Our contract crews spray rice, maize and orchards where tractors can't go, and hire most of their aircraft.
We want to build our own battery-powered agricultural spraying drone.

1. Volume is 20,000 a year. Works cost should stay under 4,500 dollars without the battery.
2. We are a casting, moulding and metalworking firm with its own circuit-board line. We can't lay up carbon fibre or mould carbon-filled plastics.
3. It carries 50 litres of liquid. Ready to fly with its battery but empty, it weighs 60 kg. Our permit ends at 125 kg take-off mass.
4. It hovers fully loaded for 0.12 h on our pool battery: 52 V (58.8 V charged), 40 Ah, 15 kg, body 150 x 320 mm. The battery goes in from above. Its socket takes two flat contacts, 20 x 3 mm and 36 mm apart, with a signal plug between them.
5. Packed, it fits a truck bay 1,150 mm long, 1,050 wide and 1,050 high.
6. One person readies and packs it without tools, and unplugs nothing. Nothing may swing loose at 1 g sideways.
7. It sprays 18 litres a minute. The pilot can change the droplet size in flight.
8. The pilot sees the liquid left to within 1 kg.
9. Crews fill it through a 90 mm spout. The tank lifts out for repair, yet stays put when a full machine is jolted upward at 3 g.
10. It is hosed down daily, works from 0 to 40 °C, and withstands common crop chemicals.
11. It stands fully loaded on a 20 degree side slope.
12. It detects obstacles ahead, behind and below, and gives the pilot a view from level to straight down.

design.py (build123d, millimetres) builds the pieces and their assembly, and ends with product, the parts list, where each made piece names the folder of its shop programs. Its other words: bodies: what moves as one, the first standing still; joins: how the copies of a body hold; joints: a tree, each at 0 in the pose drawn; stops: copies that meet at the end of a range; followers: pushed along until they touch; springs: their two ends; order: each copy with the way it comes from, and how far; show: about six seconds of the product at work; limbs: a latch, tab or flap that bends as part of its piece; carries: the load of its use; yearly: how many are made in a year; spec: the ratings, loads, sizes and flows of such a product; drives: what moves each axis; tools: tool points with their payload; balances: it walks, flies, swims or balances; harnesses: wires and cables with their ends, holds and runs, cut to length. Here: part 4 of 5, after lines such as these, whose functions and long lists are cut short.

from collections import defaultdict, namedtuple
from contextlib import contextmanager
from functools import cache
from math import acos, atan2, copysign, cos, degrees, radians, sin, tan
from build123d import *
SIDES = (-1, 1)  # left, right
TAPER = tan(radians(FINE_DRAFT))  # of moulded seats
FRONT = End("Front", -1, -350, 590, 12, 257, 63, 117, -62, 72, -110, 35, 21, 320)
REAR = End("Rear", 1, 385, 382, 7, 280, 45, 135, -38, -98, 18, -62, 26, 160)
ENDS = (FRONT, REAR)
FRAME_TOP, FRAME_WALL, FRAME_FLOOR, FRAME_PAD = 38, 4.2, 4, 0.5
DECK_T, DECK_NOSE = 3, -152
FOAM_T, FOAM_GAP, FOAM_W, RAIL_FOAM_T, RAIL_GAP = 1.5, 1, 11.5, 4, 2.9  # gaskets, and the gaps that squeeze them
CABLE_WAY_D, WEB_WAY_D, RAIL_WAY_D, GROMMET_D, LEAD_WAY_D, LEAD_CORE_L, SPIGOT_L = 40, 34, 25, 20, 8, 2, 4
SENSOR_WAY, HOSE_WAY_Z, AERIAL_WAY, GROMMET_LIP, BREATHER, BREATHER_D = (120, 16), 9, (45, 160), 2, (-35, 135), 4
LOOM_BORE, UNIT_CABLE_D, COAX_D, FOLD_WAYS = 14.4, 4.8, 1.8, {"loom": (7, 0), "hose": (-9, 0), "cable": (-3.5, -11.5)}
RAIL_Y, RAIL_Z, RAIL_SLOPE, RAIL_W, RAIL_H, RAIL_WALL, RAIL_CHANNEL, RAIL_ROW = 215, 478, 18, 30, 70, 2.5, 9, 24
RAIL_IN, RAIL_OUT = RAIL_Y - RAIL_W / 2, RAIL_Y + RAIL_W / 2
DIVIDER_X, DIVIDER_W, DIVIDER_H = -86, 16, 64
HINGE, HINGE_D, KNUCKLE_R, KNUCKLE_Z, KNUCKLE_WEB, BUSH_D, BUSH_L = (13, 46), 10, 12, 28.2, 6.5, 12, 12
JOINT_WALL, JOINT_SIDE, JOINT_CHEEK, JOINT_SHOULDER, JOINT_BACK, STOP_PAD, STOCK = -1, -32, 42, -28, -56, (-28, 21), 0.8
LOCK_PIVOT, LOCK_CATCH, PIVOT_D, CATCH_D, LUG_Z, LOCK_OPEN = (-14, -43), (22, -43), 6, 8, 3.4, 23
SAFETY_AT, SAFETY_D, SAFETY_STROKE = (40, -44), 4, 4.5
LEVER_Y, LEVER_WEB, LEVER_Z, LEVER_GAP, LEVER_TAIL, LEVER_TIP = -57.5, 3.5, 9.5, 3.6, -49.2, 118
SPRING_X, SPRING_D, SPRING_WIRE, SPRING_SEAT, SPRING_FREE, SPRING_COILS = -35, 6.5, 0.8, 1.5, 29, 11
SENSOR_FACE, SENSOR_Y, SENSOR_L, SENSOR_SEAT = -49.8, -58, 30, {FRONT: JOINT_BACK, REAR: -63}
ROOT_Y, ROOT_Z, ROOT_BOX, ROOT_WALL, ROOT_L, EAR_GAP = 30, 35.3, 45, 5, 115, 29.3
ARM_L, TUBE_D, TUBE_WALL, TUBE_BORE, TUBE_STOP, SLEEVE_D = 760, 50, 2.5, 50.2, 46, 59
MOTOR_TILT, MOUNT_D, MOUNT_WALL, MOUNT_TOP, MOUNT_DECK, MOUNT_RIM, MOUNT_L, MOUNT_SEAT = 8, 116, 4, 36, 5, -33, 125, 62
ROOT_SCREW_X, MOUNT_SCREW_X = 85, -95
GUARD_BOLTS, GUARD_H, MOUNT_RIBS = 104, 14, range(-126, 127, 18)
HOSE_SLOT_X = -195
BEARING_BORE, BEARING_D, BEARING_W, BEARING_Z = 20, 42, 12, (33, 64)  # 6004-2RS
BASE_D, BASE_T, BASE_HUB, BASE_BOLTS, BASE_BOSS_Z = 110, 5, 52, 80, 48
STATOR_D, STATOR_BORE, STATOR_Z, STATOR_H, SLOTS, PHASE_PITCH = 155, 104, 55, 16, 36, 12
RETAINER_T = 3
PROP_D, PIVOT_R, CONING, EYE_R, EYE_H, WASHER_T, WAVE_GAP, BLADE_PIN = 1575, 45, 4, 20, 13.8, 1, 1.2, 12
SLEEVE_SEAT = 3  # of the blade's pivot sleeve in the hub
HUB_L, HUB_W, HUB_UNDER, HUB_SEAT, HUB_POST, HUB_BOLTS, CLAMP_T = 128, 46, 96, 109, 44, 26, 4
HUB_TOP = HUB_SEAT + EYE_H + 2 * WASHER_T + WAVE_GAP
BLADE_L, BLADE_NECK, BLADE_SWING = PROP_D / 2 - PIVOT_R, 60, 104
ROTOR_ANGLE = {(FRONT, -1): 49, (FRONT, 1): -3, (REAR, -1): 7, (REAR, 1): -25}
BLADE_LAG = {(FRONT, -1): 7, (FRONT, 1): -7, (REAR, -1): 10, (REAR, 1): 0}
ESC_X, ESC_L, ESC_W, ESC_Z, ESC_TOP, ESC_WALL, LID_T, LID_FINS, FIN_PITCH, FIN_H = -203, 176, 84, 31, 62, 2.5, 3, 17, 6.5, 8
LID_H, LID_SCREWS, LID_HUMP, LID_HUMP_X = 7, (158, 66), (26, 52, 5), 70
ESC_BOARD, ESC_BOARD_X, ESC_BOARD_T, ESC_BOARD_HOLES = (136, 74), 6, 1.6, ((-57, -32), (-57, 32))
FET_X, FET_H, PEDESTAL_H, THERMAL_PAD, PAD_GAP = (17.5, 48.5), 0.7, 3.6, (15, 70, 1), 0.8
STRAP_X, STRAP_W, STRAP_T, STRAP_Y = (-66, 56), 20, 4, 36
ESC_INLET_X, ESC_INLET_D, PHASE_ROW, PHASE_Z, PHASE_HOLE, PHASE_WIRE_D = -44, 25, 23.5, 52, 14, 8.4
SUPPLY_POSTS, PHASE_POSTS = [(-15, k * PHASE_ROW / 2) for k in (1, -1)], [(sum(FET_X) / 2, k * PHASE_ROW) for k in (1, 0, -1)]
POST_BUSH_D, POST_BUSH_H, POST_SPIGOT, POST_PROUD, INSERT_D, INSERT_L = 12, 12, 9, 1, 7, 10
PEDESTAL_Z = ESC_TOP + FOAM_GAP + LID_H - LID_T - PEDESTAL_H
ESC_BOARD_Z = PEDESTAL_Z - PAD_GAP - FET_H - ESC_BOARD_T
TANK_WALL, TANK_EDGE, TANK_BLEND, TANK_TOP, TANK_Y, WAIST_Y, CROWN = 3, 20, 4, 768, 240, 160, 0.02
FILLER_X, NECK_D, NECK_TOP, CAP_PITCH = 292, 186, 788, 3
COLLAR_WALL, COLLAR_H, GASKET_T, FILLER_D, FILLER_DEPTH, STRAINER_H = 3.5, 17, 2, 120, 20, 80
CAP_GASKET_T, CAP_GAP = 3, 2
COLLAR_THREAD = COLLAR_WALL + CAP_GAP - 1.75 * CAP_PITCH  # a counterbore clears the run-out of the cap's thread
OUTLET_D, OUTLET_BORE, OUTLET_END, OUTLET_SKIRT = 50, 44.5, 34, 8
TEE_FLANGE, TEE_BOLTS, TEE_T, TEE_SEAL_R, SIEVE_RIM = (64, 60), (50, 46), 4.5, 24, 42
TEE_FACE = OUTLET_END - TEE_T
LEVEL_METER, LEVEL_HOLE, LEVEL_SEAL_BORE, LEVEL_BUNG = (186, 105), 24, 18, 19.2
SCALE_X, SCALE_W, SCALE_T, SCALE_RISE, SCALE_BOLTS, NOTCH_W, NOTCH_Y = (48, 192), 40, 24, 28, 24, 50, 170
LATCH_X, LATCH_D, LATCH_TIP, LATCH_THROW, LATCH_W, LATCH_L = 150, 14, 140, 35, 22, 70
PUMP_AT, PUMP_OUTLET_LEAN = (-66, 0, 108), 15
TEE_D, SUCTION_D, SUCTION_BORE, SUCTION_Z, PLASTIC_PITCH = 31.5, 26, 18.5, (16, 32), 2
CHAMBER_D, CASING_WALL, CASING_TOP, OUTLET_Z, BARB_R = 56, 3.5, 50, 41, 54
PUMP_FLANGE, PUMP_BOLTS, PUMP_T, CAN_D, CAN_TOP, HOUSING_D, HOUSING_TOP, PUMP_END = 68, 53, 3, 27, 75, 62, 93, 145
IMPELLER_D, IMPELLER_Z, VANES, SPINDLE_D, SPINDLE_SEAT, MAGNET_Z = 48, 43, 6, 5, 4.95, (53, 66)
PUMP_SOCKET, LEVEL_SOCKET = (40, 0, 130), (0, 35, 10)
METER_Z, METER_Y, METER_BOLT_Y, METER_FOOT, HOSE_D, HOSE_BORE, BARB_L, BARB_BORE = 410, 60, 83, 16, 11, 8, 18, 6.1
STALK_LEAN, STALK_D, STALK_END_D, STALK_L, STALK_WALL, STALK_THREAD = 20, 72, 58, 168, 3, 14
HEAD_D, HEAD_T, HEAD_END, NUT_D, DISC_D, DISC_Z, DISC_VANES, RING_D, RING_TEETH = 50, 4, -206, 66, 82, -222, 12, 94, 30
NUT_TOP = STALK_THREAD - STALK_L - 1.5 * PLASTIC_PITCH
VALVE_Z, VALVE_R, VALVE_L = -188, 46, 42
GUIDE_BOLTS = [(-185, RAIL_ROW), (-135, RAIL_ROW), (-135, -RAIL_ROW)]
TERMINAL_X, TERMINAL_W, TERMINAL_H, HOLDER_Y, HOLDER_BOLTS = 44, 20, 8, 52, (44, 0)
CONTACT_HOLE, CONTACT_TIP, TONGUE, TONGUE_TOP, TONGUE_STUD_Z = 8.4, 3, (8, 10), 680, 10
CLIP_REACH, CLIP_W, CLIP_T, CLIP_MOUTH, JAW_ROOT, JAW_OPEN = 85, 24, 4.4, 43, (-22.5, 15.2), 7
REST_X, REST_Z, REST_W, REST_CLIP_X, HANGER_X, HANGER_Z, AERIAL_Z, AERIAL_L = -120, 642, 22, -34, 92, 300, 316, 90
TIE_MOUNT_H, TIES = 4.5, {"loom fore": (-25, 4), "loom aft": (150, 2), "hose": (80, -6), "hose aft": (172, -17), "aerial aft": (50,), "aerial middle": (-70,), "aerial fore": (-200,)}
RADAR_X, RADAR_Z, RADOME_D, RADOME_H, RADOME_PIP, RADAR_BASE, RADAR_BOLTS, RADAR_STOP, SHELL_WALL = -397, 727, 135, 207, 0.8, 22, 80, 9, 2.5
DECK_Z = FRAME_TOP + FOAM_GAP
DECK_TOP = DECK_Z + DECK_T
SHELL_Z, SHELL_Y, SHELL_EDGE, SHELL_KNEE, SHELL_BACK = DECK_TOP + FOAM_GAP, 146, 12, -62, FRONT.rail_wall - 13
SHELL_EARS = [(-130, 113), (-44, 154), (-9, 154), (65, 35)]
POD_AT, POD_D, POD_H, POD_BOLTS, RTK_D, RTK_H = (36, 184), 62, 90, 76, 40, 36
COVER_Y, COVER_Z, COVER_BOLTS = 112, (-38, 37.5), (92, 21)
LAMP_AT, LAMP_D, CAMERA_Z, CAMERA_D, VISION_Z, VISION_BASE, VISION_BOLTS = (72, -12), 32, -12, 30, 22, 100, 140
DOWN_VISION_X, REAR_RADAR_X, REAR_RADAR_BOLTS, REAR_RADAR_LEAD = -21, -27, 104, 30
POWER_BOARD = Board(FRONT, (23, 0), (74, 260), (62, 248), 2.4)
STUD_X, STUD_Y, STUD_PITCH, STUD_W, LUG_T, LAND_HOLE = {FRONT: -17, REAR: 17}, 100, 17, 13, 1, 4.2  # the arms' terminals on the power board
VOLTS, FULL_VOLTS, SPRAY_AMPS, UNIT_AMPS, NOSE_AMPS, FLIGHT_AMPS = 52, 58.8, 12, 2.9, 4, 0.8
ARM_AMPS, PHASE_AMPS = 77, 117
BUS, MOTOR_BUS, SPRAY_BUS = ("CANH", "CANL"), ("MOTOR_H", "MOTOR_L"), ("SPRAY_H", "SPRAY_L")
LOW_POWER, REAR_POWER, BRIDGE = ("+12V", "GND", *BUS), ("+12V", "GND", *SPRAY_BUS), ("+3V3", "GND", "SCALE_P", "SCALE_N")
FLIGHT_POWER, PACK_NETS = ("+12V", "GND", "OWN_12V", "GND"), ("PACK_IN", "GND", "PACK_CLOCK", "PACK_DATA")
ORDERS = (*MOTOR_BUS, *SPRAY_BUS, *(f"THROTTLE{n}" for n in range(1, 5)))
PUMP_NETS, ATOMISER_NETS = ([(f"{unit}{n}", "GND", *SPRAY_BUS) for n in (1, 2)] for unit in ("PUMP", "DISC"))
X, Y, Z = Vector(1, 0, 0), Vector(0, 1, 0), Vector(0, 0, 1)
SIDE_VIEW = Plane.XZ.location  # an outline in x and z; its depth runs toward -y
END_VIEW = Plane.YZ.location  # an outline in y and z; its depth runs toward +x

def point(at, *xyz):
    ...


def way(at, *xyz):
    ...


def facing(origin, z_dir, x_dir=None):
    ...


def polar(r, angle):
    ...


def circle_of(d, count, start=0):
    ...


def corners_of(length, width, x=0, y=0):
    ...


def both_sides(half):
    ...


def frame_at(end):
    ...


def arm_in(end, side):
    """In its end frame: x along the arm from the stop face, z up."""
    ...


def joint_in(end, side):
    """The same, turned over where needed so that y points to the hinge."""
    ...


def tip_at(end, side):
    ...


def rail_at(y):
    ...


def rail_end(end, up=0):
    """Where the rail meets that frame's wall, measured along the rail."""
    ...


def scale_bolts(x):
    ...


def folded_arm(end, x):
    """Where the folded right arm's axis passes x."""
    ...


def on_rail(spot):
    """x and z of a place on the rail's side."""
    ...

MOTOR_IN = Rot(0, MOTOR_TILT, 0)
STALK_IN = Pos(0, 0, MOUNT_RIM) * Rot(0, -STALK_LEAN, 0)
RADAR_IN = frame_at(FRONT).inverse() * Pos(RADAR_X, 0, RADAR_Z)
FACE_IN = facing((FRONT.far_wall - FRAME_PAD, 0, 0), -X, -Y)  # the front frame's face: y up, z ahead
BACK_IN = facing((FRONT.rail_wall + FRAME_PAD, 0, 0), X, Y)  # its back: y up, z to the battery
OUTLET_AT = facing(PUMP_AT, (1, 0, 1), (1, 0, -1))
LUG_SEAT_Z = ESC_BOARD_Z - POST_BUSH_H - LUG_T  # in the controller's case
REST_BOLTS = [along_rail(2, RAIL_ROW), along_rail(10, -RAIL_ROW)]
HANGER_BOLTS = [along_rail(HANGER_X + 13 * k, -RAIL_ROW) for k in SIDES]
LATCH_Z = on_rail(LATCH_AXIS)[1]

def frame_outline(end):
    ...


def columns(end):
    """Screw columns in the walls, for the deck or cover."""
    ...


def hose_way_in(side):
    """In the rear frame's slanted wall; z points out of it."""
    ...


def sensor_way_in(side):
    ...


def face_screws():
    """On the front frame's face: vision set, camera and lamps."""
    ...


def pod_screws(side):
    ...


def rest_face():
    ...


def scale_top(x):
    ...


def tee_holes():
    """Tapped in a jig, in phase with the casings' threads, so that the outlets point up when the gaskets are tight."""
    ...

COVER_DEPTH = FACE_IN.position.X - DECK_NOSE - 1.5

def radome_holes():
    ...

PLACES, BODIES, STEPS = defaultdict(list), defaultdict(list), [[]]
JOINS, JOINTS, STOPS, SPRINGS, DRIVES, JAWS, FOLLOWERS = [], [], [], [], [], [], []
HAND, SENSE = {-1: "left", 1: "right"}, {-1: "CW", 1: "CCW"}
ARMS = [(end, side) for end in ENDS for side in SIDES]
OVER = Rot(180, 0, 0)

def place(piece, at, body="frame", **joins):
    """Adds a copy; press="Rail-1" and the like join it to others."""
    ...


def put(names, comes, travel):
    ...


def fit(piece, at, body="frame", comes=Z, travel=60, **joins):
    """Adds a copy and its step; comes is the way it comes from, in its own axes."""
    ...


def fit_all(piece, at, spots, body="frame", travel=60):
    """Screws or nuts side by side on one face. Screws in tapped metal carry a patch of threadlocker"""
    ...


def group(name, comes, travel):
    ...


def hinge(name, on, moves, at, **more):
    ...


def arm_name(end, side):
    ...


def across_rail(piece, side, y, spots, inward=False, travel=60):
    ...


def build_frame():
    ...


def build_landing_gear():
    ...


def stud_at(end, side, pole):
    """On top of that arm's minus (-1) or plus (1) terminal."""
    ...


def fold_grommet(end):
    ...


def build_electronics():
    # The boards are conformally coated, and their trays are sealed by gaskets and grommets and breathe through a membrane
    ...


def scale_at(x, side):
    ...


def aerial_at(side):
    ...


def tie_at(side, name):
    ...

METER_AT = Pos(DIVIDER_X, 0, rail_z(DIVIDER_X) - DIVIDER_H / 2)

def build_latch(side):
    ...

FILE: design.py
def build_fittings():
    for side in SIDES:
        hand = HAND[side].title()
        build_latch(side)
        for name in TIES:
            fit("Tie mount", tie_at(side, name), travel=20, glue=f"Rail-{SIDES.index(side) + 1}")
        fit(f"{hand} battery guide", Pos(), comes=Y * -side, travel=80)
        across_rail("Tapping screw 4.8x45", side, RAIL_OUT, map(on_rail, GUIDE_BOLTS))
        for x in SCALE_X:
            fit("Load cell", scale_at(x, side))
            across_rail("Cap screw M5x40", side, RAIL_OUT, map(on_rail, scale_bolts(x)))
        fit(f"{hand} arm rest", Pos(), comes=Y * side)
        across_rail("Cap screw M5x60", side, rest_face(), map(on_rail, REST_BOLTS), travel=70)
        across_rail("Tapping screw 4.8x32", side, rest_face(), [(REST_X, REST_Z)])
        fit(f"{hand} clip hanger", Pos(), comes=Y * side)
        across_rail("Cap screw M5x40", side, RAIL_OUT + 3, map(on_rail, HANGER_BOLTS))
        across_rail("Lock nut M5", side, RAIL_IN, map(on_rail, REST_BOLTS + HANGER_BOLTS), inward=True)
        fit("Radio antenna", aerial_at(side), comes=-Z)
        fit("Button screw M5x10", aerial_at(side) * Pos(0, 0, 3))
        for end, x in zip(ENDS, (REST_CLIP_X, HANGER_X)):
            axis = folded_arm(end, x)
            at = facing((x, side * axis.Y, axis.Z), way(frame_at(end), X), Y * side)
            clip, tube = fit("Arm clip", at, comes=X), f"{hand} arm tube-{ENDS.index(end) + 1}"
            for n, k in enumerate(SIDES, 1):
                jaw, (low, high) = f"{arm_name(end, side)} clip jaw {n}", sorted((k * JAW_ROOT[1], k * TUBE_D))
                JAWS.append({"name": jaw, "of": clip, "box": [[-30, low, -CLIP_W], [30, high, CLIP_W]],
                             "at": tuple(point(at, JAW_ROOT[0], k * JAW_ROOT[1])), "axis": tuple(way(at, Z * k)), "range": [0, JAW_OPEN]})
                FOLLOWERS.append({"joint": jaw, "between": [jaw, tube], "toward": -1})
            fit("Tapping screw 4.8x16", at * Pos(4.1 - CLIP_REACH, 0, 0) * END_VIEW, travel=130)
    fit("Flow meter", METER_AT, comes=-Z)
    fit_all("Button screw M4x10", METER_AT * Pos(0, 0, -4) * OVER, [(0, k * METER_BOLT_Y) for k in SIDES])


def build_motor(name, at, arm, rotor):
    def bearing(z, comes):
        rings = [place("Bearing outer ring", at * Pos(0, 0, z), arm, press=base), place("Bearing inner ring", at * Pos(0, 0, z), rotor)]
        put(rings, way(at, comes), 50)
        return rings[1]

    spin = at * Rot(0, 0, ROTOR_ANGLE[name])
    with group(f"{arm_name(*name)} motor", way(at, Z), 60):
        base = fit("Motor base", at, arm)
        lower = bearing(BEARING_Z[0], -Z)
        fit("Bearing spacer", at * Pos(0, 0, BEARING_Z[0] + BEARING_W), rotor)
        upper = bearing(BEARING_Z[1], Z)
        stator = fit("Motor stator", at, arm, glue=base)
        shaft = fit("Motor shaft", spin, rotor, press=lower)
        JOINS.append([shaft, upper, "press"])
        fit("Shaft retainer", at * Pos(0, 0, BEARING_Z[0]) * OVER, rotor)
        fit("Cap screw M8x16", at * Pos(0, 0, BEARING_Z[0] - RETAINER_T) * OVER, rotor)
        with group(f"{arm_name(*name)} bell", way(at, Z), 60):
            magnets = fit("Motor rotor", spin, rotor, -Z, glue=fit("Motor bell", spin, rotor))
    fit_all("Cap screw M6x16", at * Pos(0, 0, MOUNT_TOP - MOUNT_DECK) * OVER, circle_of(BASE_BOLTS, 4), arm, 100)
    hinge(rotor, arm, rotor, at)
    DRIVES.append({"joint": rotor, "by": [stator, magnets], "rated": 21, "peak": 36, "speed": 12600})


def valve_in():
    return STALK_IN * facing((-HEAD_D / 2, 0, VALVE_Z), -X, Z)


def build_atomiser(side, tip, arm):
    at, spinner = tip * STALK_IN, f"{HAND[side]} atomiser"
    fit("Spray stalk", at, arm, -Z)
    fit_all("Button screw M3x10", tip * Pos(0, 0, MOUNT_RIM - STALK_WALL) * OVER, circle_of(GUARD_BOLTS, 4, 45), arm, 200)
    with group(spinner, way(at, -Z), 80):
        fit("Atomiser head", at, arm)
        motor = [place("Atomiser motor", at, arm), place("Atomiser motor rotor", at, spinner)]
        put(motor, way(at, Z), 80)
        fit_all("Button screw M3x8", at * Pos(0, 0, 1 - STALK_L - HEAD_T) * OVER, [(0, k * 12.5) for k in SIDES], arm)
    fit("Atomiser nut", at, arm, -Z, 90)
    fit("Check valve", tip * valve_in(), arm, travel=20)
    fit("Disc washer", at * Pos(0, 0, DISC_Z + 10), spinner, -Z)
    with group(f"{HAND[side]} spray disc", way(at, -Z), 50):
        fit("Tooth ring", at * Pos(0, 0, DISC_Z + 9), spinner, weld=fit("Spray disc", at * Pos(0, 0, DISC_Z), spinner))  # ultrasonic
    fit("Lock nut M5", at * Pos(0, 0, DISC_Z) * OVER, spinner)
    hinge(spinner, arm, spinner, at * Pos(0, 0, -STALK_L))
    DRIVES.append({"joint": spinner, "by": motor, "rated": 0.12, "peak": 0.25, "speed": 72000})


def build_controller(tip, arm, tube):
    at = tip * Pos(ESC_X, 0, 0)
    case = fit("Controller case", at, arm)
    for x in STRAP_X:
        fit("Controller strap", at * Pos(x, 0, 0), arm, -Z, clamp=tube)
    fit_all("Tapping screw 4.2x19", at * Pos(0, 0, -STRAP_T) * OVER, [(x, k * STRAP_Y) for x in STRAP_X for k in SIDES], arm)
    for x, y in SUPPLY_POSTS + PHASE_POSTS:
        fit("Terminal insert", at * Pos(x, y, LUG_SEAT_Z), arm, press=case)  # set hot
    for _, y in PHASE_POSTS:
        fit("Controller grommet", at * Pos(ESC_L / 2 - 0.2, y, PHASE_Z) * END_VIEW, arm, travel=15, snap=case)
    fit("Inlet bung", at * Pos(ESC_INLET_X, 0, ESC_Z + ESC_WALL), arm, press=case)


def close_controller(name, tip, arm):
    """The board goes in over the wires' lugs, and the screws through its bushes clamp them."""
    at, case = tip * Pos(ESC_X, 0, 0), f"Controller case-{len(PLACES['Controller case'])}"
    board_at, lid_at, posts = at * Pos(0, 0, ESC_BOARD_Z), at * Pos(0, 0, ESC_TOP + FOAM_GAP), SUPPLY_POSTS + PHASE_POSTS
    with group(f"{name} controller", way(at, Z), 60):
        board = fit("Controller board", board_at, arm)
        for spot in posts:
            fit("Terminal bush", board_at * Pos(*spot), arm, -Z, 20, solder=board)
    fit_all("Button screw M5x25", board_at * Pos(0, 0, ESC_BOARD_T + POST_PROUD), posts, arm)
    fit_all("Tapping screw 2.9x9.5", board_at * Pos(0, 0, ESC_BOARD_T), ESC_BOARD_HOLES, arm)
    fit("Lid gasket", at * Pos(0, 0, ESC_TOP), arm, glue=case)
    with group(f"{name} lid", way(at, Z), 60):
        lid = fit("Controller lid", lid_at, arm)
        for x in FET_X:
            fit("Thermal pad", at * Pos(x, 0, PEDESTAL_Z) * OVER, arm, glue=lid)
    fit_all("Tapping screw 3.5x16", lid_at * Pos(0, 0, LID_H), corners_of(*LID_SCREWS), arm)


def build_arm(end, side):
    name, joint, tip, frame = arm_name(end, side), frame_at(end) * joint_in(end, side), tip_at(end, side), f"{end.name} frame-1"
    arm, lock, safety, fold = (f"{name} {body}" for body in ("arm", "lock", "safety", "fold"))
    pin = facing(point(joint, *HINGE), way(frame_at(end), Z))
    for turn in (Pos(), OVER):
        fit("Hinge bush", pin * turn * Pos(0, 0, KNUCKLE_Z), press=frame)
    with group(arm, way(joint, X), 80):
        root = fit("Arm root", joint, arm)
        fit("Root pad", frame_at(end) * arm_in(end, side) * Pos(ROOT_BOX / 2, 0, ROOT_Z), arm, glue=root)
        catch = fit("Catch pin", joint * Pos(*LOCK_CATCH) * Rot(0, 0 if end.out * side > 0 else 180, 0), arm)
        fit("Set screw M4x6", joint * facing((LOCK_CATCH[0], LOCK_CATCH[1] - CATCH_D / 2 - 6, 0), -Y), arm, travel=20)
        tube = fit(f"{HAND[side].title()} arm tube", tip, arm, X, 90, glue=root)
        fit("Motor mount", tip, arm, X, 90, glue=tube)
        for at, x in ((joint, ROOT_SCREW_X), (tip, MOUNT_SCREW_X)):
            for k in SIDES:
                fit("Button screw M5x8", at * facing((x, k * SLEEVE_D / 2, 0), Y * k), arm)
        build_motor((end, side), tip * MOTOR_IN, arm, f"{name} rotor")
        build_controller(tip, arm, tube)
        if end is REAR:
            build_atomiser(side, tip, arm)
        else:
            fit("Mount guard", tip * Pos(0, 0, MOUNT_RIM), arm, -Z)
            fit_all("Button screw M3x10", tip * Pos(0, 0, MOUNT_RIM - 3) * OVER, circle_of(GUARD_BOLTS, 4, 45), arm)
    fit("Hinge bolt", pin * Pos(0, 0, 34.9), arm, travel=100)
    fit("Lock nut M8", pin * Pos(0, 0, 34.9 - 70) * OVER, arm, travel=20)
    foot, head = point(joint, SPRING_X, JOINT_SIDE + SPRING_SEAT), point(joint, SPRING_X, LEVER_Y + LEVER_WEB)
    SPRINGS.append({"copy": fit("Lock spring", facing(foot, head - foot)), "from": ["frame", tuple(foot)], "to": [lock, tuple(head)]})
    lever = fit("Lock lever", joint, lock, -Y)
    fit("Lever pin", facing(point(joint, *LOCK_PIVOT), way(pin, Z)) * Pos(0, 0, -10), press=frame)
    cheek = facing(point(joint, *SAFETY_AT), way(pin, Z)) * Pos(0, 0, LEVER_Z - 0.1)
    plunger = [place("Safety plunger", cheek, lock), place("Safety pin", cheek, safety)]
    put(plunger, way(pin, Z), 50)
    JOINTS.append({"name": safety, "type": "slide", "on": lock, "moves": safety, "at": tuple(cheek.position), "axis": tuple(way(pin, Z)), "range": [0, SAFETY_STROKE], "holds_by": plunger})
    hinge(lock, "frame", lock, joint * Pos(*LOCK_PIVOT) * OVER, range=[0, LOCK_OPEN], after={safety: SAFETY_STROKE})
    hinge(fold, "frame", arm, joint * Pos(*HINGE), range=[0, end.fold], after={safety: SAFETY_STROKE, lock: LOCK_OPEN, f"{name} rotor": -ROTOR_ANGLE[end, side]}, holds_by=[lever, catch])
    STOPS.extend([{"joint": fold, "at": 0, "between": [root, frame]}, {"joint": lock, "at": 0, "between": [lever, root]}, {"joint": lock, "at": LOCK_OPEN, "between": [lever, frame]}])
    STOPS.extend({"joint": safety, "at": at, "between": plunger} for at in (0, SAFETY_STROKE))
    close_controller(name, tip, arm)


def build_propeller(end, side):
    name, at = arm_name(end, side), tip_at(end, side) * MOTOR_IN * Rot(0, 0, ROTOR_ANGLE[end, side])
    rotor, pivots = f"{name} rotor", [at * Rot(0, 0, turn) * Pos(PIVOT_R, 0, HUB_SEAT) for turn in (0, 180)]
    fit("Blade hub", at, rotor)
    for n, pivot in enumerate(pivots, 1):
        body, lag = f"{name} blade {n}", BLADE_LAG[end, side] * (3 - 2 * n)
        fit("Blade sleeve", pivot * Pos(0, 0, -SLEEVE_SEAT), rotor)
        under = fit("Blade washer", pivot, rotor)
        piece, eye = f"{SENSE[end.out * side]} blade", pivot * Rot(0, 0, lag) * Pos(0, 0, WASHER_T + EYE_H / 2)
        with group(body, way(eye, Z), 60):
            blade = fit(piece, eye, body, overmould=fit(f"{piece} core", eye, body))
        fit("Blade washer", pivot * Pos(0, 0, WASHER_T + EYE_H), rotor)
        fit("Wave washer", pivot * Pos(0, 0, 2 * WASHER_T + EYE_H), rotor)
        hinge(body, rotor, body, pivot, range=[-BLADE_SWING - lag, BLADE_SWING - lag], holds_by=[under, blade])
    fit("Blade clamp", at * Pos(0, 0, HUB_TOP), rotor)
    top = at * Pos(0, 0, HUB_TOP + CLAMP_T)
    fit_all("Cap screw M5x50", top, corners_of(HUB_BOLTS, HUB_BOLTS), rotor)
    fit_all("Blade bolt", top, [(k * PIVOT_R, 0) for k in SIDES], rotor)


def pod_at(side):
    return frame_at(FRONT) * Pos(POD_AT[0], side * POD_AT[1], DECK_TOP) * Rot(0, FRONT.lean, 0)


@contextmanager
def sealed_unit(name, at):
    """A sensor or lamp, with the O-ring on its spigot."""
    with group(name, way(at, Z), 60):
        yield
        STEPS[-1].append({"put": [place("Lead seal", at * Pos(0, 0, -SPIGOT_L / 2))], "in_place": "opened"})

def build_covers():
    front, rear = frame_at(FRONT), frame_at(REAR)
    put([place("Button screw M6x8", stud_at(*corner, pole) * Pos(0, 0, LUG_T)) for corner in ARMS for pole in SIDES], way(front, Z), 100)
    face, screws = front * FACE_IN, [(k * VISION_BOLTS / 2, 0) for k in SIDES]
    down = front * facing((DOWN_VISION_X, 0, FRONT.bottom), -Z, Y)
    units = [("forward vision", "Vision set", face * Pos(0, VISION_Z)), ("downward vision", "Vision set", down)]
    for name, piece, at in units + [(f"{HAND[-k]} lamp", "Lamp", face * Pos(k * LAMP_AT[0], LAMP_AT[1])) for k in SIDES]:
        with sealed_unit(name, at):
            fit(piece, at)
    tilt = face * Pos(0, CAMERA_Z, COVER_DEPTH - 4)
    gimbal = [place("Gimbal yoke", face * Pos(0, CAMERA_Z)), place("Gimbal camera", tilt, "camera")]
    with sealed_unit("gimbal", face * Pos(0, CAMERA_Z)):
        put(gimbal, way(face, Z), 60)
    hinge("camera tilt", "frame", "camera", tilt * END_VIEW, range=[-20, 90])
    DRIVES.append({"joint": "camera tilt", "by": gimbal, "rated": 0.03, "peak": 0.06, "speed": 90})
    fit_all("Button screw M3x8", face * Pos(0, 0, 3), face_screws())
    fit("Front cover", face, travel=70)
    fit_all("Button screw M4x10", face * Pos(0, 0, 3), [(k * COVER_BOLTS[0], COVER_BOLTS[1]) for k in SIDES])
    fit_all("Button screw M3x8", down * Pos(0, 0, 3), screws)
    with sealed_unit("rear radar", rear * Pos(REAR_RADAR_X + REAR_RADAR_LEAD, 0, REAR.bottom) * OVER):
        fit("Rear radar", rear * Pos(REAR_RADAR_X, 0, REAR.bottom), comes=-Z)
    fit_all("Button screw M4x10", rear * Pos(REAR_RADAR_X, 0, REAR.bottom - 4) * OVER, [(0, k * REAR_RADAR_BOLTS / 2) for k in SIDES], travel=80)
    for end, gasket, cover in ((REAR, "Cover gasket", "Rear cover"), (FRONT, "Deck gasket", "Front deck")):
        fit(gasket, frame_at(end) * Pos(0, 0, FRAME_TOP), glue=f"{end.name} frame-1")
        fit(cover, frame_at(end) * Pos(0, 0, DECK_Z))
        fit_all("Button screw M3x8", frame_at(end) * Pos(0, 0, DECK_TOP), columns(end))
    fit("Shell gasket", front * Pos(0, 0, DECK_TOP), glue="Front deck-1")
    for side in SIDES:
        fit("Deck grommet", front * Pos(POD_AT[0], side * POD_AT[1], DECK_TOP), travel=15, snap="Front deck-1")
        with group(f"{HAND[side]} antenna pod", way(front, Z), 60):
            fit("Antenna pod", pod_at(side))
            fit("RTK antenna", pod_at(side) * Pos(0, 0, POD_H))
            fit("Thin nut M12", pod_at(side) * Pos(0, 0, POD_H - SHELL_WALL) * OVER, travel=110)
        fit_all("Button screw M3x6", front * Pos(0, 0, DECK_TOP + 3), pod_screws(side), travel=20)
    radar = front * RADAR_IN
    with group("nose", way(front, Z), 160):
        fit("Radar gasket", radar * Pos(0, 0, -FOAM_GAP), glue=fit("Nose shell", front))
        unit = [place("Radar base", radar), place("Radar antenna", radar, "radar")]
        put(unit, Z, 30)
        fit_all("Button screw M4x10", radar * Pos(0, 0, -SHELL_WALL - FOAM_GAP) * OVER, circle_of(RADAR_BOLTS, 4, 45), travel=130)
        fit("Radome", radar, travel=RADOME_H)
        for hole in radome_holes():
            fit("Button screw M3x8", radar * facing(hole.at + hole.along * 0.1, -hole.along))
    fit_all("Button screw M3x8", front * Pos(0, 0, SHELL_Z + 3), both_sides(SHELL_EARS), travel=120)
    hinge("radar scan", "frame", "radar", radar)
    DRIVES.append({"joint": "radar scan", "by": unit, "rated": 0.03, "peak": 0.06, "speed": 5400})


def pump_at(side):
    x, z = polar(1, 90 + PUMP_OUTLET_LEAN)
    return facing(PUMP_AT, Y * side, (x, 0, z))


def build_pump(side):
    at, pump = pump_at(side), f"{HAND[side]} pump"
    with group(f"{pump} casing", way(at, Z), 60):
        fit("Pump casing", at)
        fit("Pump gasket", at * Pos(0, 0, SUCTION_Z[1]) * OVER)
    fit("Pump seal", at * Pos(0, 0, CASING_TOP - 1.4))
    with group(f"{pump} cup", way(at, Z), 40):
        cup = fit("Pump cup", at)
        with group(f"{HAND[side]} impeller", way(at, -Z), 40):
            impeller = fit("Impeller", at, pump)
            fit("Impeller magnet", at * Pos(0, 0, MAGNET_Z[0]), pump, weld=impeller)  # ultrasonic
            fit("Impeller bush", at, pump, -Z, press=impeller)
        fit("Pump spindle", at, comes=-Z, press=cup)
    with group(f"{pump} drive", way(at, Z), 40):
        fit("Pump housing", at)
        motor = [place("Pump motor", at), place("Pump motor rotor", at, pump)]
        put(motor, way(at, Z), 40)
        fit_all("Button screw M3x8", at * Pos(0, 0, HOUSING_TOP - PUMP_T) * OVER, circle_of(36, 3))
        fit("Drive magnet", at, pump, -Z, press=motor[1])
    fit_all("Tapping screw 3.5x16", at * Pos(0, 0, CASING_TOP + 2 * PUMP_T), corners_of(PUMP_BOLTS, PUMP_BOLTS), travel=120)
    hinge(pump, "frame", pump, at * Pos(0, 0, HOUSING_TOP))
    DRIVES.append({"joint": pump, "by": motor, "rated": 0.15, "peak": 0.3, "speed": 54000})


LEVEL_AT = Pos(*LEVEL_METER, TANK_TOP - CROWN * LEVEL_METER[1] + GROMMET_LIP)


def build_tank():
    collar = Pos(FILLER_X, 0, NECK_TOP)
    with group("tank", Z, 600):
        tank = fit("Tank", Pos())
        # Collar and flange are hot-plate welded
        fit("Filler collar", collar, weld=tank)
        fit("Outlet flange", OUTLET_AT, comes=-Z, weld=tank)
        seal = fit("Level grommet", LEVEL_AT * Pos(0, 0, -GROMMET_LIP), travel=15, snap=tank)
        fit("Level meter", LEVEL_AT, travel=520, snap=seal)
        fit("Filler strainer", collar * Pos(0, 0, -FILLER_DEPTH), travel=120, rests="Filler collar-1")
        fit("Cap gasket", collar * Pos(0, 0, COLLAR_WALL))
    STEPS[-1][-1]["aside"] = {f"Tank latch bolt-{n}": (0, side * LATCH_THROW, 0) for n, side in enumerate(SIDES, 1)}  # drawn back while the tank goes in
    JOINS.extend([tank, f"Load cell-{n}", "rests"] for n in range(1, 5))
    for n, side in enumerate(SIDES, 1):
        latch, unit = f"{HAND[side]} tank latch", [f"Tank latch-{n}", f"Tank latch bolt-{n}"]
        JOINTS.append({"name": latch, "type": "slide", "on": "frame", "moves": latch, "at": (LATCH_X, side * RAIL_Y, LATCH_Z), "axis": (0, side, 0), "range": [0, LATCH_THROW], "holds_by": unit})
        STOPS.extend({"joint": latch, "at": at, "between": unit} for at in (0, LATCH_THROW))
    with group("outlet", way(OUTLET_AT, -Z), 50):
        fit("Outlet tee", OUTLET_AT)
        fit("Outlet strainer", OUTLET_AT * Pos(0, 0, TEE_FACE - 0.1) * OVER, comes=-Z)
        fit("Outlet seal", OUTLET_AT * Pos(0, 0, TEE_FACE - 0.8))
    fit_all("Button screw M4x16", OUTLET_AT * Pos(0, 0, TEE_FACE - TEE_T + 21 * TAPER) * OVER, corners_of(*TEE_BOLTS))
    for x, y in corners_of(*TEE_BOLTS):
        nut = place("Lock nut M4", OUTLET_AT * Pos(x, y, OUTLET_END))
        STEPS[-1].append({"put": [nut], "path": [tuple(way(OUTLET_AT, Z * 9)), tuple(way(OUTLET_AT, 0, copysign(150, y)))]})
    for side in SIDES:
        build_pump(side)
    cap = collar * Pos(0, 0, COLLAR_WALL + CAP_GAP)
    with group("filler cap", Z, 40):
        fit("Vent valve", cap * Pos(FILLER_D / 4, 0, -15), "cap", snap=fit("Filler cap", cap, "cap"))
    JOINTS.append({"name": "filler cap", "type": "screw", "on": "frame", "moves": "cap", "at": tuple(cap.position), "axis": (0, 0, 1), "pitch": CAP_PITCH, "range": [0, 1980], "comes_out": True})


build_frame()
build_landing_gear()
build_electronics()
build_fittings()
for corner in ARMS:
    build_arm(*corner)
build_covers()
build_tank()
for corner in ARMS:
    build_propeller(*corner)
fit("Battery", Pos(), travel=350, snap="Left battery guide-1")  # its catches are sprung bolts that the two buttons draw in
JOINS.append(["Battery-1", "Right battery guide-1", "snap"])


# ---------------------------------------------------------------- wiring and hoses
# 52 V (58.8 when charged), 270 A hovering and 320 A at rated power: battery, with its own switch and fuse > contact blades > power board.
#   77 A to each motor controller by two AWG6 wires, and 117 A on to the motor by three AWG4 wires, with tubular lugs of 16 and 25 mm2. The controller measures and limits its current.
#   12 A through a 15 A fuse to the spray board; from there 2.9 A through a 5 A fuse to each pump and atomiser, whose drivers are built in.
# 12 V, 0.8 A: a converter of their own on the power board, backed by the next one > flight processor, radio board > fuse > camera.
# 12 V, 4 A: converter on the power board > flight board > a fuse each > radar, both vision sets, lamps, front arm sensors.
# 12 V, 1 A: converter on the spray board > fuses > rear radar, flow meter, level meter, rear arm sensors.
# 3.3 V: a converter on each board with a processor; the spray board's also feeds the load cells.
# Three CAN buses leave the flight board: motors, nose, spray system. Each motor has a throttle line as well; the battery reports by its own four wires.
# On each board with a transceiver, every bus socket has a TVS array.

HARNESSES = []
FREE_LENGTHS = {
    "front left arm": (40, 40, 85, 125, 600, 38, 37, 90),
    "front left arm sensor": (95,),
    "front right arm": (40, 40, 90, 125, 600, 38, 37, 90),
    "front right arm sensor": (155,),
    "rear left arm": (40, 40, 85, 815, 585, 38, 37, 90),
    "rear left arm sensor": (115,),
    "rear right arm": (40, 40, 90, 815, 585, 38, 37, 90),
    "rear right arm sensor": (115,),
    "flight supply": (100,),
    "flight orders": (61,),
    "battery signals": (195,),
    "radio supply": (120,),
    "forward vision": (90,),
    "downward vision": (85,),
    "camera": (105,),
    "left lamp": (59,),
    "left RTK antenna": (85, 145, 255),
    "left radio antenna": (125, 125, 135, 135, 375),
    "right lamp": (70,),
    "right RTK antenna": (85, 145, 70),
    "right radio antenna": (125, 125, 135, 135, 135),
    "radar": (235,),
    "spray feed": (55, 70, 910, 65, 62),
    "rear radar": (95,),
    "left tank loom": (370, 185, 145, 61, 100, 80, 70, 75, 80, 90, 185),
    "left atomiser": (245, 940),
    "left pump hose": (225,),
    "left arm hose": (255, 94, 166, 139, 930),
    "right tank loom": (370, 185, 145, 61, 100, 80, 70, 80, 85, 95, 220, 245),
    "right atomiser": (245, 930),
    "right pump hose": (225,),
    "right arm hose": (255, 94, 166, 139, 930),
    **{f"{arm_name(*corner)} phase {phase}": (43, length) for corner in ARMS for phase, length in zip("UVW", (54, 50, 54))},
}
COLOURS = {"+12V": "red", "OWN_12V": "orange", "+3V3": "red", "GND": "black"} | {nets[0]: "red" for nets in PUMP_NETS + ATOMISER_NETS}
COLOURS |= {net: colour for bus in (BUS, MOTOR_BUS, SPRAY_BUS) for net, colour in zip(bus, ("yellow", "green"))}
COAX = [{"kind": "coax RG178", "d": COAX_D, "from": "a", "to": "b"}]
FORE, AFT = frame_at(FRONT), frame_at(REAR)


def via(at, *spots):
    return [tuple(point(at, *spot)) for spot in spots]


def fused(name, nets=LOW_POWER):
    """The nets of an outlet that has a fuse of its own."""
    return (f"{name}_12V", *nets[1:])


def plug(board, n, copy=1, **more):
    return {"board": f"{board} board-{copy}", "ref": f"J{n}", "keyed": "by length and label", **more}


def lead(on, at, spot=(0, 0, 0), out=-Z, by="lead", **more):
    return {"on": on, "by": by, "at": tuple(point(at, *spot)), "out": tuple(way(at, out)), **more}


def hold(at, spot, along, **more):
    return {"at": tuple(point(at, *spot)), "along": tuple(way(at, along).normalized()), **more}


def tie(side, name, d, along=X):
    return hold(tie_at(side, name), (0, 0, TIE_MOUNT_H + d / 2), along, tie=f"Tie mount-{SIDES.index(side) * len(TIES) + list(TIES).index(name) + 1}")


def tape(end, side, share, z, d):
    """On the inside of the frame's outer wall, a share of the way from its corner to the joint."""
    a, b = (Vector(x, side * y, z) for x, y, _ in frame_outline(end)[:2])
    inward = Z.cross(b - a).normalized() * (end.out * side)
    return hold(frame_at(end), a + (b - a) * share + inward * (FRAME_WALL + 0.6 + d / 2), a - b, by="tape", on=f"{end.name} frame-1")


def cable(start, stop, nets, amps, others=0.05):
    """Unit leads: 0.5 mm2 above 2 A, 0.25 mm2 above 1 A, else 0.14 mm2."""
    section, d = (0.5, UNIT_CABLE_D) if amps > 2 else (0.25, 3.8) if amps > 1 else (0.14, 3 if len(nets) < 5 else 4.2)
    cores = [[net, str(n), str(n), COLOURS.get(net, ("white", "blue")[n % 2]), amps if n < 3 else others] for n, net in enumerate(nets, 1)]
    return {"kind": f"{len(nets)}x{section} twisted flex cable", "d": d, "from": start, "to": stop, "cores": cores}


def harness(name, after, ends, runs, **more):
    """Each end or hold in a run is followed by its free length."""
    lengths = iter(FREE_LENGTHS.get(name, ()))
    runs = [[item for stop in run[:-1] for item in ([stop, next(lengths, 0)] if isinstance(stop, str) else [stop])] + run[-1:] for run in runs]
    HARNESSES.append({"name": name, "after": after, "ends": ends, "runs": runs, **more})


def jumper(name, after, start, stop, nets, amps, route, **more):
    harness(name, after, {"a": start, "b": stop}, [["a", *route, "b"]], cables=[cable("a", "b", nets, amps)], **more)


def fold_way(end, what):
    return FOLD_WAYS[what] if end is REAR else (0, 0)


def fold_seal(end, side, what):
    """The grommet grips what passes it; sealant fills the gaps between the loom's wires."""
    seal = f"{fold_grommet(end)}-{SIDES.index(side) + 1}"
    return hold(frame_at(end) * joint_in(end, side), (-5, *fold_way(end, what)), X, by=seal)


def through_web(side, what):
    return via(AFT * joint_in(REAR, side), (-45, *FOLD_WAYS[what]))


def through_arm(end, side, what, stop):
    """From the fold joint along the tube, where the slack lies in waves."""
    y, z = fold_way(end, what)
    return via(frame_at(end) * joint_in(end, side), *((x, y, z + wave) for x, wave in ((ROOT_BOX, 0), (110, 9), (175, -8), (240, 9), (305, -8), (370, 9), (ARM_L + stop, 0))))


def wire_arm(end, side):
    n, name, tip = ARMS.index((end, side)) + 1, arm_name(end, side), tip_at(end, side)
    x, case, posts = POWER_BOARD.at[0] + STUD_X[end], tip * Pos(ESC_X, 0, 0), SUPPLY_POSTS + PHASE_POSTS

    def lug(post, out):
        return lead(f"Terminal insert-{(n - 1) * len(posts) + posts.index(post) + 1}", case, (*post, LUG_SEAT_Z), out, "ring M5", row=tuple(way(tip, Z)))

    ends = {key: lead(f"Arm terminal-{2 * n - (pole < 0)}", stud_at(end, side, pole), out=Y * side, by="ring M6", row=tuple(way(FORE, Z))) for key, pole in (("minus", -1), ("plus", 1))}
    ends |= {"plus post": lug(posts[0], -X), "minus post": lug(posts[1], -X), "bus": plug("Power", 5 + n), "orders": plug("Controller", 3, n, after=f"@{name} controller")}
    holds = {"fork": hold(FORE, (x, side * 148, -28), (0, side, 0.3)), "fold": fold_seal(end, side, "loom"), "inlet": hold(case, (ESC_INLET_X, 0, ESC_Z), Z, by=f"Inlet bung-{n}")}
    if end is FRONT:
        trunk = via(FORE, (18, side * 185, -8), (20, side * 218, 0))
    else:
        duct = via(rail_at(side * (RAIL_Y + 3)), *((s, 0, up) for s, up in ((rail_end(FRONT) - 10, 0), (0, -5), (rail_end(REAR) + 10, -6))))
        trunk = via(FORE, (33, side * 190, -24)) + duct + through_web(side, "loom")
    runs = [["plus", "fork"], ["minus", "fork"], ["bus", *via(FORE, (x, side * 95, -20)), "fork"], ["fork", *trunk, "fold", *through_arm(end, side, "loom", ESC_X + ESC_INLET_X - 40), "inlet"],
            ["inlet", "plus post"], ["inlet", "minus post"], ["inlet", *via(case, (-60, 0, 43), (-79, 0, 53)), "orders"]]
    wires = [["VBAT", "plus.1", "plus post.1", "AWG6 red silicone", ARM_AMPS], ["GND", "minus.1", "minus post.1", "AWG6 black silicone", ARM_AMPS]]
    harness(f"{name} arm", f"Lever pin-{n}", ends, runs, holds=holds, wires=wires, cables=[cable("bus", "orders", (*MOTOR_BUS, f"THROTTLE{n}>THROTTLE"), 0.05)])

    for k, (phase, post) in enumerate(zip("UVW", PHASE_POSTS)):
        ends = {"bridge": lug(post, X) | {"mm2": 25}, "coil": lead(f"Motor stator-{n}", tip * MOTOR_IN, (4 - STATOR_D / 2, (1 - k) * PHASE_PITCH, STATOR_Z - 11), -X)}
        holds = {"seal": hold(case, (ESC_L / 2 - 1.5, post[1], PHASE_Z), X, by=f"Controller grommet-{3 * n - 2 + k}")}
        harness(f"{name} phase {phase}", f"Lever pin-{n}", ends, [["bridge", "seal", "coil"]], holds=holds, wires=[[phase, "bridge.1", "coil.1", "AWG4 black silicone", PHASE_AMPS]])

    sensor, k = lead(f"Arm sensor-{n}", PLACES["Arm sensor"][n - 1], (0, 0, -SENSOR_L)), side > 0
    if end is FRONT:
        socket, route = plug("Flight", 8 + k), via(FORE, (-18, side * 135, 4))
    else:
        socket, route = plug("Spray", 13 + k), via(AFT, (-26, side * 150, 0), (-24, side * 110, 2))
    jumper(f"{name} arm sensor", f"Sensor nut-{n}", sensor, socket, ("SENSOR_12V", "GND", f"ARM{n}"), 0.05, route)


def wire_nose():
    face, fitted = FORE * FACE_IN * Pos(0, 0, -SPIGOT_L), "@gimbal"
    ends, supply = {"a": plug("Power", 12), "b": plug("Flight", 1)}, cable("a", "b", FLIGHT_POWER, NOSE_AMPS, FLIGHT_AMPS)
    harness("flight supply", fitted, ends, [["a", *via(FORE, (-17, -24, 2)), "b"]], cables=[supply])
    jumper("flight orders", fitted, plug("Power", 13), plug("Flight", 10), ORDERS, 0.05, via(FORE, (-19, -62, -14)))
    pack = lead("Signal plug-1", FORE * BACK_IN, (0, TONGUE_STUD_Z, -13))
    jumper("battery signals", fitted, pack, plug("Flight", 11), PACK_NETS, 0.05, via(FORE, (30, -6, 12), (-30, -78, 10)))
    jumper("radio supply", fitted, plug("Flight", 2), plug("Radio", 1), ("RADIO_12V>+12V", *LOW_POWER[1:]), 0.7, via(FORE, (-72, 72, -5)))
    jumper("forward vision", fitted, lead("Vision set-1", face, (0, VISION_Z)), plug("Flight", 4), fused("AHEAD"), 0.25, via(FORE, (-80, 0, 12)))
    jumper("downward vision", fitted, lead("Vision set-2", PLACES["Vision set"][1], (0, 0, -SPIGOT_L)), plug("Flight", 5), fused("DOWN"), 0.25, via(FORE, (-21, 0, -35), (-36, 0, -15)))
    jumper("camera", fitted, lead("Gimbal yoke-1", face, (0, CAMERA_Z)), plug("Radio", 2), ("CAMERA_12V", "GND", "VIDEO_P", "VIDEO_N"), 0.35, via(FORE, (-88, 12, -12), (-70, 48, -12)))
    for n, side in enumerate(SIDES):
        jumper(f"{HAND[side]} lamp", fitted, lead(f"Lamp-{2 - n}", PLACES["Lamp"][1 - n], (0, 0, -SPIGOT_L)), plug("Flight", 6 + n), (f"LAMP{n}_12V", f"LAMP{n}"), 0.7, via(FORE, (-85, side * 68, -14)))
        across = via(FORE, (-100, -100, -30), (-100, 0, -36)) if side < 0 else []
        ends = {"a": lead(f"RTK antenna-{n + 1}", pod_at(side), (0, 0, POD_H - 12)), "b": plug("Radio", 3 + n, exit=(0, side, 0))}
        route = ["deck", *via(FORE, (30, side * 178, 18), (-20, side * 152, 14)), "tape", *across]
        holds = {"deck": hold(FORE, (POD_AT[0], side * POD_AT[1], DECK_Z + DECK_T / 2), -Z, by=f"Deck grommet-{n + 1}"), "tape": tape(FRONT, side, 0.5, -5, COAX_D)}
        harness(f"{HAND[side]} RTK antenna", f"@{HAND[side]} antenna pod", ends, [["a", *route, "b"]], holds=holds, cables=COAX)

        ends = {"a": lead(f"Radio antenna-{n + 1}", aerial_at(side), (0, 15, -8), Y), "b": plug("Radio", 5 + n, exit=(0, side, 0))}
        holds = {key: tie(side, f"aerial {key}", COAX_D, -X) for key in ("aft", "middle", "fore")}
        x, y = AERIAL_WAY
        floor = hold(FORE, (x, side * y, FRONT.bottom + FRAME_FLOOR / 2), Z, by=f"Aerial grommet-{n + 1}")
        route = [*via(FORE, (85, side * 208, -104), (60, side * 180, -98)), "floor", *via(FORE, (25, side * 162, -44), (-20, side * 155, -44))]
        route += via(FORE, (-28, -110, -10), (-30, 0, 15), (-44, 70, -25)) if side < 0 else []
        harness(f"{HAND[side]} radio antenna", fitted, ends, [["a", *holds, *route, "b"]], holds=holds | {"floor": floor}, cables=COAX)
    jumper("radar", "@right antenna pod", lead("Radar base-1", FORE * RADAR_IN, by="JST XH 4", row=(0, 1, 0)), plug("Flight", 3), fused("RADAR"), 1.5, via(FORE, (5, 30, 70), (-20, 40, 20)))


def wire_spray_board():
    ends = {"feed": plug("Power", 10), "bus": plug("Power", 11), "supply": plug("Spray", 1), "orders": plug("Spray", 2)}
    holds = {"fork": hold(FORE, (24, 80, 4), Y), "tray": hold(AFT, (-24, 95, 26), -Y)}
    duct = via(rail_at(RAIL_Y - 6), (rail_end(FRONT) - 10, 0, 7), (0, 0, 7), (rail_end(REAR) + 8, 0, 1))
    trunk = via(FORE, (38, 150, 0), (42, 190, -10)) + duct + via(AFT, (-62, 200, 22), (-40, 150, 24))
    wires = [["SPRAY>VBAT", "feed.2", "supply.2", "AWG16 red silicone", SPRAY_AMPS], ["GND", "feed.1", "supply.1", "AWG16 black silicone", SPRAY_AMPS]]
    runs = [["feed", "fork"], ["bus", "fork"], ["fork", *trunk, "tray"], ["tray", "supply"], ["tray", "orders"]]
    harness("spray feed", "Sensor nut-4", ends, runs, holds=holds, wires=wires, cables=[cable("bus", "orders", SPRAY_BUS, 0.05)])
    radar = lead("Rear radar-1", PLACES["Rear radar"][0], (REAR_RADAR_LEAD, 0, SPIGOT_L), Z)
    jumper("rear radar", "@rear radar", radar, plug("Spray", 15), fused("RADAR", REAR_POWER), 0.7, via(AFT, (2, -1, -10), (-14, -14, 10)))


def wire_spray_side(side):
    k, hand, tip = int(side > 0), HAND[side], tip_at(REAR, side)
    pump, in_tank = f"Pump motor-{k + 1}", f"@{hand} pump drive"
    ends = {"pump": lead(pump, pump_at(side), PUMP_SOCKET, X, "M8 4", after=in_tank), "pump plug": plug("Spray", 3 + k), "meter plug": plug("Spray", 11 + k)}
    for n, (key, x) in enumerate(zip(("front", "rear"), SCALE_X)):
        ends |= {f"{key} cell": lead(f"Load cell-{2 * k + n + 1}", scale_at(x, side), (SCALE_W / 2, -side * 6, -42), X), f"{key} plug": plug("Spray", 7 + 2 * n + k)}
    holds = {key: tie(side, f"loom {key}", 8) for key in ("fore", "aft")}
    holds |= {"gap": hold(Pos(), (268, side * 150, 405), (0.7, -0.6 * side, -0.4)), "tray": hold(AFT * sensor_way_in(side), (0, 0, -2.5), -Z, by="glue", on=f"Frame grommet-{2 * k + 2}")}
    runs = [["pump", (-86, side * 132, 230), (-82, side * 165, 370), (-65, side * 188, 470), "fore", "aft", (215, side * 178, 412), "gap", "tray"],
            ["front cell", "aft"], ["rear cell", "gap"], *(["tray", f"{key} plug"] for key in ("pump", "front", "rear", "meter"))]
    if side < 0:
        ends["meter"] = lead("Flow meter-1", METER_AT, (0, -METER_Y, -20), -Y)
        runs.append(["meter", (-82, -140, 462), (-58, -186, 488), "fore"])
    else:
        ends["meter"] = lead("Level meter-1", LEVEL_AT, LEVEL_SOCKET, Y, "M8 4", after="@tank")
        holds["tank"] = hold(Pos(), (235, TANK_Y + 1.7, 600), -Z, by="tape", on="Tank-1", after="@tank")
        runs.append(["meter", (196, 205, 742), (215, 243, 680), "tank", (245, 238, 505), (250, 205, 444), (254, 175, 425), "gap"])
    cables = [cable("pump", "pump plug", PUMP_NETS[k], UNIT_AMPS), cable("meter", "meter plug", fused("METER", REAR_POWER), 0.15), *(cable(f"{key} cell", f"{key} plug", BRIDGE, 0.01) for key in ("front", "rear"))]
    harness(f"{hand} tank loom", "@rear radar", ends, runs, holds=holds, cables=cables)

    motor = lead(f"Atomiser motor-{k + 1}", tip * STALK_IN, (0, 0, 52 - STALK_L), Z)
    route = [*via(AFT, (-14, side * 110, 22), (-36, side * 175, 16), (-38, side * 213, 12)), *through_web(side, "cable"), "fold", *through_arm(REAR, side, "cable", -MOUNT_SEAT), *via(tip, (-5, 0, -25))]
    jumper(f"{hand} atomiser", f"Lever pin-{k + 3}", plug("Spray", 5 + k), motor, ATOMISER_NETS[k], UNIT_AMPS, route, holds={"fold": fold_seal(REAR, side, "cable")})

    hose = [{"kind": "white TPV chemical hose, 8 bore", "colour": "white", "d": HOSE_D, "from": "a", "to": "b"}]  # a fitting is a spigot with an ear clip
    ends = {"a": lead(f"Pump casing-{k + 1}", pump_at(side), (BARB_R, 0, OUTLET_Z), X, "fitting"), "b": lead("Flow meter-1", Pos(DIVIDER_X, side * OUTLET_Z, METER_Z - METER_FOOT - BARB_L), by="fitting")}
    harness(f"{hand} pump hose", in_tank, ends, [["a", (-89, side * OUTLET_Z, 230), "b"]], cables=hose)
    ends = {"a": lead("Flow meter-1", Pos(DIVIDER_X, side * (METER_Y + BARB_L), METER_Z), out=Y * side, by="fitting"),
            "b": lead(f"Check valve-{k + 1}", tip * valve_in(), (VALVE_L, 0, VALVE_R - HEAD_D / 2), X, "fitting")}
    route = ["latch", (235, side * 152, 385), "wall", *via(AFT, (-52, side * 209, 9)), *through_web(side, "hose"), "fold"]
    route += through_arm(REAR, side, "hose", HOSE_SLOT_X - 60) + via(tip, (HOSE_SLOT_X, 0, -24), (-150, 0, -46), (-80, 0, -72), (-28, 0, -120))
    holds = {"tie": tie(side, "hose", HOSE_D), "wall": hold(AFT * hose_way_in(side), (0, 0, -2.5), -Z, by=f"Frame grommet-{2 * k + 1}"), "fold": fold_seal(REAR, side, "hose")}
    holds["latch"] = tie(side, "hose aft", HOSE_D)  # keeps the hose off the tank latch
    harness(f"{hand} arm hose", f"Lever pin-{k + 3}", ends, [["a", (-80, side * 135, 418), (-35, side * 184, 448), "tie", *route, "b"]], holds=holds, cables=hose)


for corner in ARMS:
    wire_arm(*corner)
wire_nose()
wire_spray_board()
for flank in SIDES:
    wire_spray_side(flank)


# ---------------------------------------------------------------- parts list

def made(material, finish, *names, **more):
    return {name: {"folder": name.lower().replace(" ", "_"), "material": material, "finish": finish, **more} for name in names}


def bought(name, what, material, finish, grams, *threads):
    return {name: {"bought": what, "material": material, "finish": finish, "grams": grams, **({"threads": list(threads)} if threads else {})}}


def thread(male, d, pitch, start, stop, at=Pos()):
    """A thread along z of at."""
    return {"male": male, "d": d, "pitch": pitch, "from": tuple(point(at, 0, 0, start)), "to": tuple(point(at, 0, 0, stop))}


CAST, NYLON, STAINLESS, ALUMINIUM = "aluminium A380", "PA6-GF30", "stainless steel 304", "aluminium 6061-T6"
BLACK, COAT, LIGHT, GREY, ORANGE, SILVER = "#202226 plastic", "#24262b paint", "#c4c7ca plastic", "#7c838a plastic", "#e2632b plastic", "#c9cbc8 paint"
ANODISED = "#24262b anodised aluminium"
STANDARDS = {"Cap screw": "ISO4762", "Button screw": "ISO7380", "Set screw": "ISO4026", "Tapping screw": "TAPPING", "Lock nut": "ISO10511"}
MAIN_MOTOR = "frameless brushless outrunner motor 155 x 16, 65 rpm/V, 52 V 4000 W"
PUMP_MOTOR = "sealed brushless pump motor with built-in driver, 52 V 150 W"
ATOMISER_MOTOR = "sealed brushless atomiser motor with built-in driver, 52 V 150 W"
COUPLING = "four-pole magnetic coupling 0.3 N m, inner and outer rotor"
RADAR = "rotating phased-array radar module with its motor, 12 V 18 W"
GIMBAL = "12 megapixel camera on a tilt gimbal with its motor, 12 V 4 W"
PLUNGER = "indexing plunger M8 x 1 with return spring and knob, pin 4, stroke 4.5, stainless"
LATCH = "flanged spring latch with knob and rest position, stainless bolt 14, throw 35, return spring 20 to 40 N"

PIECES = {
    **made(CAST, COAT, "Front frame", "Rear frame", "Front leg socket", "Rear leg socket", "Arm root", "Lock lever", "Motor mount", "Motor base"),
    **made(CAST, SILVER, "Motor bell", "Controller lid"),
    **made("aluminium 6063-T6", ANODISED, "Rail", "Divider"),
    **made(ALUMINIUM, COAT, "Left landing loop", "Right landing loop"),
    **made(ALUMINIUM, ANODISED, "Front brace", "Rear brace", "Blade hub", "Blade clamp"),
    **made("aluminium 5052-H32", ANODISED, "Front deck", "Rear cover"),
    **made(STAINLESS, "stainless steel", "Shaft retainer", "Catch pin"),
    **made("stainless spring steel 301", "stainless steel", "Lock spring"),
    **made("alloy steel 42CrMo4", "nickel", "Motor shaft"),
    **made(ALUMINIUM, "aluminium", "Bearing spacer"),
    **made("copper", "silver", "Contact blade"),
    **made(NYLON, BLACK, "Brace saddle", "Saddle washer", "Left battery guide", "Right battery guide", "Left arm rest", "Right arm rest", "Left clip hanger", "Right clip hanger", "Mount guard", "Controller strap", "Pump housing"),
    **made(NYLON + " V0", BLACK, "Contact holder", "Controller case"),
    **made(NYLON, "#858c92 plastic", "CCW blade", "CW blade", "CCW blade core", "CW blade core"),
    **made("acetal (POM)", "white plastic", "Blade washer"),
    **made("acetal (POM)", BLACK, "Arm clip"),
    **made("TPU", "#f0a52e plastic", "Root pad"),
    **made("rubber EPDM", "black rubber", "Foot pad"),
    **made("rubber FKM", "black rubber", "Pump gasket"),
    **made("foam", "black rubber", "Cap gasket", "Lid gasket", "Deck gasket", "Cover gasket", "Shell gasket", "Rail gasket", "Radar gasket"),  # closed-cell sponge
    **made("ASA", LIGHT, "Nose shell", "Front cover", "Antenna pod"),
    **made("ASA", GREY, "Radome"),
    **made("FR4", "green", "Power board", "Flight board", "Radio board", "Spray board", "Controller board"),
    **made("HDPE", "#ecebe4 plastic", "Tank", "Outlet flange"),
    **made("HDPE", GREY, "Filler collar", threads=[thread(False, FILLER_D, CAP_PITCH, 1.5 * CAP_PITCH - FILLER_DEPTH, COLLAR_THREAD)]),
    **made("PP", GREY, "Filler cap", threads=[thread(True, FILLER_D, CAP_PITCH, -17, -1.5 * CAP_PITCH)]),
    **made("PP", "white plastic", "Filler strainer", "Outlet strainer"),
    **made("PP-GF30", BLACK, "Outlet tee", threads=[thread(False, SUCTION_D, PLASTIC_PITCH, 0, h.thread, facing(h.at, h.along)) for h in tee_holes()]),
    **made("PP-GF30", BLACK, "Pump casing", threads=[thread(True, SUCTION_D, PLASTIC_PITCH, *SUCTION_Z)]),
    **made("PP-GF30", BLACK, "Pump cup", "Impeller", "Atomiser head"),
    **made(NYLON, BLACK, "Spray stalk", threads=[thread(True, STALK_END_D, PLASTIC_PITCH, -STALK_L, STALK_THREAD - STALK_L)]),

    **made(NYLON, ORANGE, "Atomiser nut", threads=[thread(False, STALK_END_D, PLASTIC_PITCH, -STALK_L - HEAD_T, NUT_TOP)]),
    **made("acetal (POM)", "#3a3d44 plastic", "Spray disc", "Tooth ring"),
    **bought("Right arm tube", "roll-wrapped carbon fibre tube 50 x 2.5, cut and drilled right-handed", "carbon fibre", "#34363b plastic", 370),
    **bought("Left arm tube", "roll-wrapped carbon fibre tube 50 x 2.5, cut and drilled left-handed", "carbon fibre", "#34363b plastic", 370),
    **bought("Motor stator", MAIN_MOTOR, "steel", "copper", 1450),
    **bought("Motor rotor", MAIN_MOTOR, "steel", "blackened steel", 410),
    "Bearing inner ring": {"bought": "BEARING 6004"},
    "Bearing outer ring": {"bought": "BEARING 6004"},
    **bought("Battery", "lithium battery pack 14S 52 V 40 Ah with protection board, thermistor, fuse, power switch and floating socket", "PC", "#77797b plastic", 15000),
    **bought("Power terminal", "M8 solder terminal block 500 A", "brass", "tin", 24, thread(False, 8, 1.25, 0, TERMINAL_H)),
    **bought("Arm terminal", "M6 solder terminal block 200 A", "brass", "tin", 10, thread(False, 6, 1, 0, TERMINAL_H)),
    **bought("Terminal bush", "solder terminal bush 12 x 12 for an M5 screw, 200 A", "copper", "tin", 10),
    **bought("Terminal insert", "headed heat-set insert M5 x 10", "brass", "brass", 2, thread(False, 5, 0.8, 0, -INSERT_L)),
    **bought("Signal plug", "sealed 4-way battery signal plug with guide tongue and M12 stud", "PBT-GF30", BLACK, 14, thread(True, 12, 1, 3, -13, frame_at(FRONT) * BACK_IN * Pos(0, TONGUE_STUD_Z))),
    **bought("Brace insert", "knurled tube insert M6 for a bore of 17", "aluminium", "aluminium", 9, thread(False, 6, 1, 0, 16)),
    **bought("Hinge bush", "flanged plain bearing 10 x 12 x 12, PTFE-lined bronze", "phosphor bronze", "phosphor bronze", 4),
    **bought("Hinge bolt", "ISO 7379 shoulder screw 10 x 70, M8, class 12.9, zinc flake coated", "alloy steel 42CrMo4", "zinc steel", 58, thread(True, 8, 1.25, -70, -83)),
    "Blade bolt": {"bought": "ISO4762 M8x35", "finish": "stainless steel"},
    **bought("Blade sleeve", "ground spacer sleeve 12 x 8.4 x 20, stainless", STAINLESS, "stainless steel", 9),
    **bought("Safety plunger", PLUNGER, STAINLESS, "stainless steel", 5, thread(True, 8, 1, 0, -5.5)),
    **bought("Safety pin", PLUNGER, STAINLESS, BLACK, 3),
    **bought("Lever pin", "centre-grooved pin 6 x 20 to ISO 8742, stainless", STAINLESS, "stainless steel", 4.5),
    "Wave washer": {"bought": "curved spring washer 12.5 x 24 x 0.5, free height 2.3", "material": "stainless spring steel 301", "finish": "stainless steel", "grams": 1.3, "flexible": True},
    "Disc washer": {"bought": "ISO7089 M5", "finish": "stainless steel"},
    **bought("Sensor nut", "ISO 8675 thin nut M8 x 1, stainless", STAINLESS, "stainless steel", 3, thread(False, 8, 1, 0, 4)),
    **bought("Arm sensor", "inductive proximity sensor M8 x 1 x 30, 4 mm on any metal, 12 V", STAINLESS, "stainless steel", 9, thread(True, 8, 1, 0, -SENSOR_L)),  # sees the lever's tail only while it is shut on the root
    **bought("Tie mount", "self-adhesive cable tie mount 19 x 19", "ABS", BLACK, 0.7),
    **bought("Thermal pad", "insulating silicone thermal pad 15 x 70 x 1, 6 W/m K", "silicone", GREY, 3.3),
    **bought("Controller grommet", "sealing grommet 14 x 2.5 for a wire of 8.5", "rubber EPDM", "black rubber", 1),
    **bought("Inlet bung", "split rubber cable bung 21, bore 14.4", "rubber EPDM", "black rubber", 1.5),
    **bought("Frame grommet", "split sealing grommet 20 x 5, bore 11", "rubber EPDM", "black rubber", 2.7),
    **bought("Fold grommet", "split sealing grommet 40 x 6, bore 14.4", "rubber EPDM", "black rubber", 9),
    **bought("Rear fold grommet", "split sealing grommet 40 x 6, bores 14.4, 11 and 4.8", "rubber EPDM", "black rubber", 8),
    **bought("Aerial grommet", "split sealing grommet 8 x 4, bore 1.8", "rubber EPDM", "black rubber", 0.6),
    **bought("Deck grommet", "split sealing grommet 8 x 3, bore 1.8", "rubber EPDM", "black rubber", 0.6),
    **bought("Breather", "membrane vent on a self-adhesive polyester carrier, 12 across", "PET", "white plastic", 0.05),
    "Lead seal": {"bought": "ORING 5.5x1.5", "material": "rubber EPDM"},
    **bought("Level grommet", "tank sealing grommet 24 x 3, bore 18", "rubber FKM", "black rubber", 4),
    **bought("Load cell", "sealed load cell 50 kg", "aluminium", COAT, 90, *(thread(False, 5, 0.8, -SCALE_T / 2, SCALE_T / 2, SIDE_VIEW * Pos(x, z - scale_top(0))) for x, z in map(on_rail, scale_bolts(0)))),
    **bought("Tank latch", LATCH, ALUMINIUM, ANODISED, 75),
    **bought("Tank latch bolt", LATCH, STAINLESS, BLACK, 150),
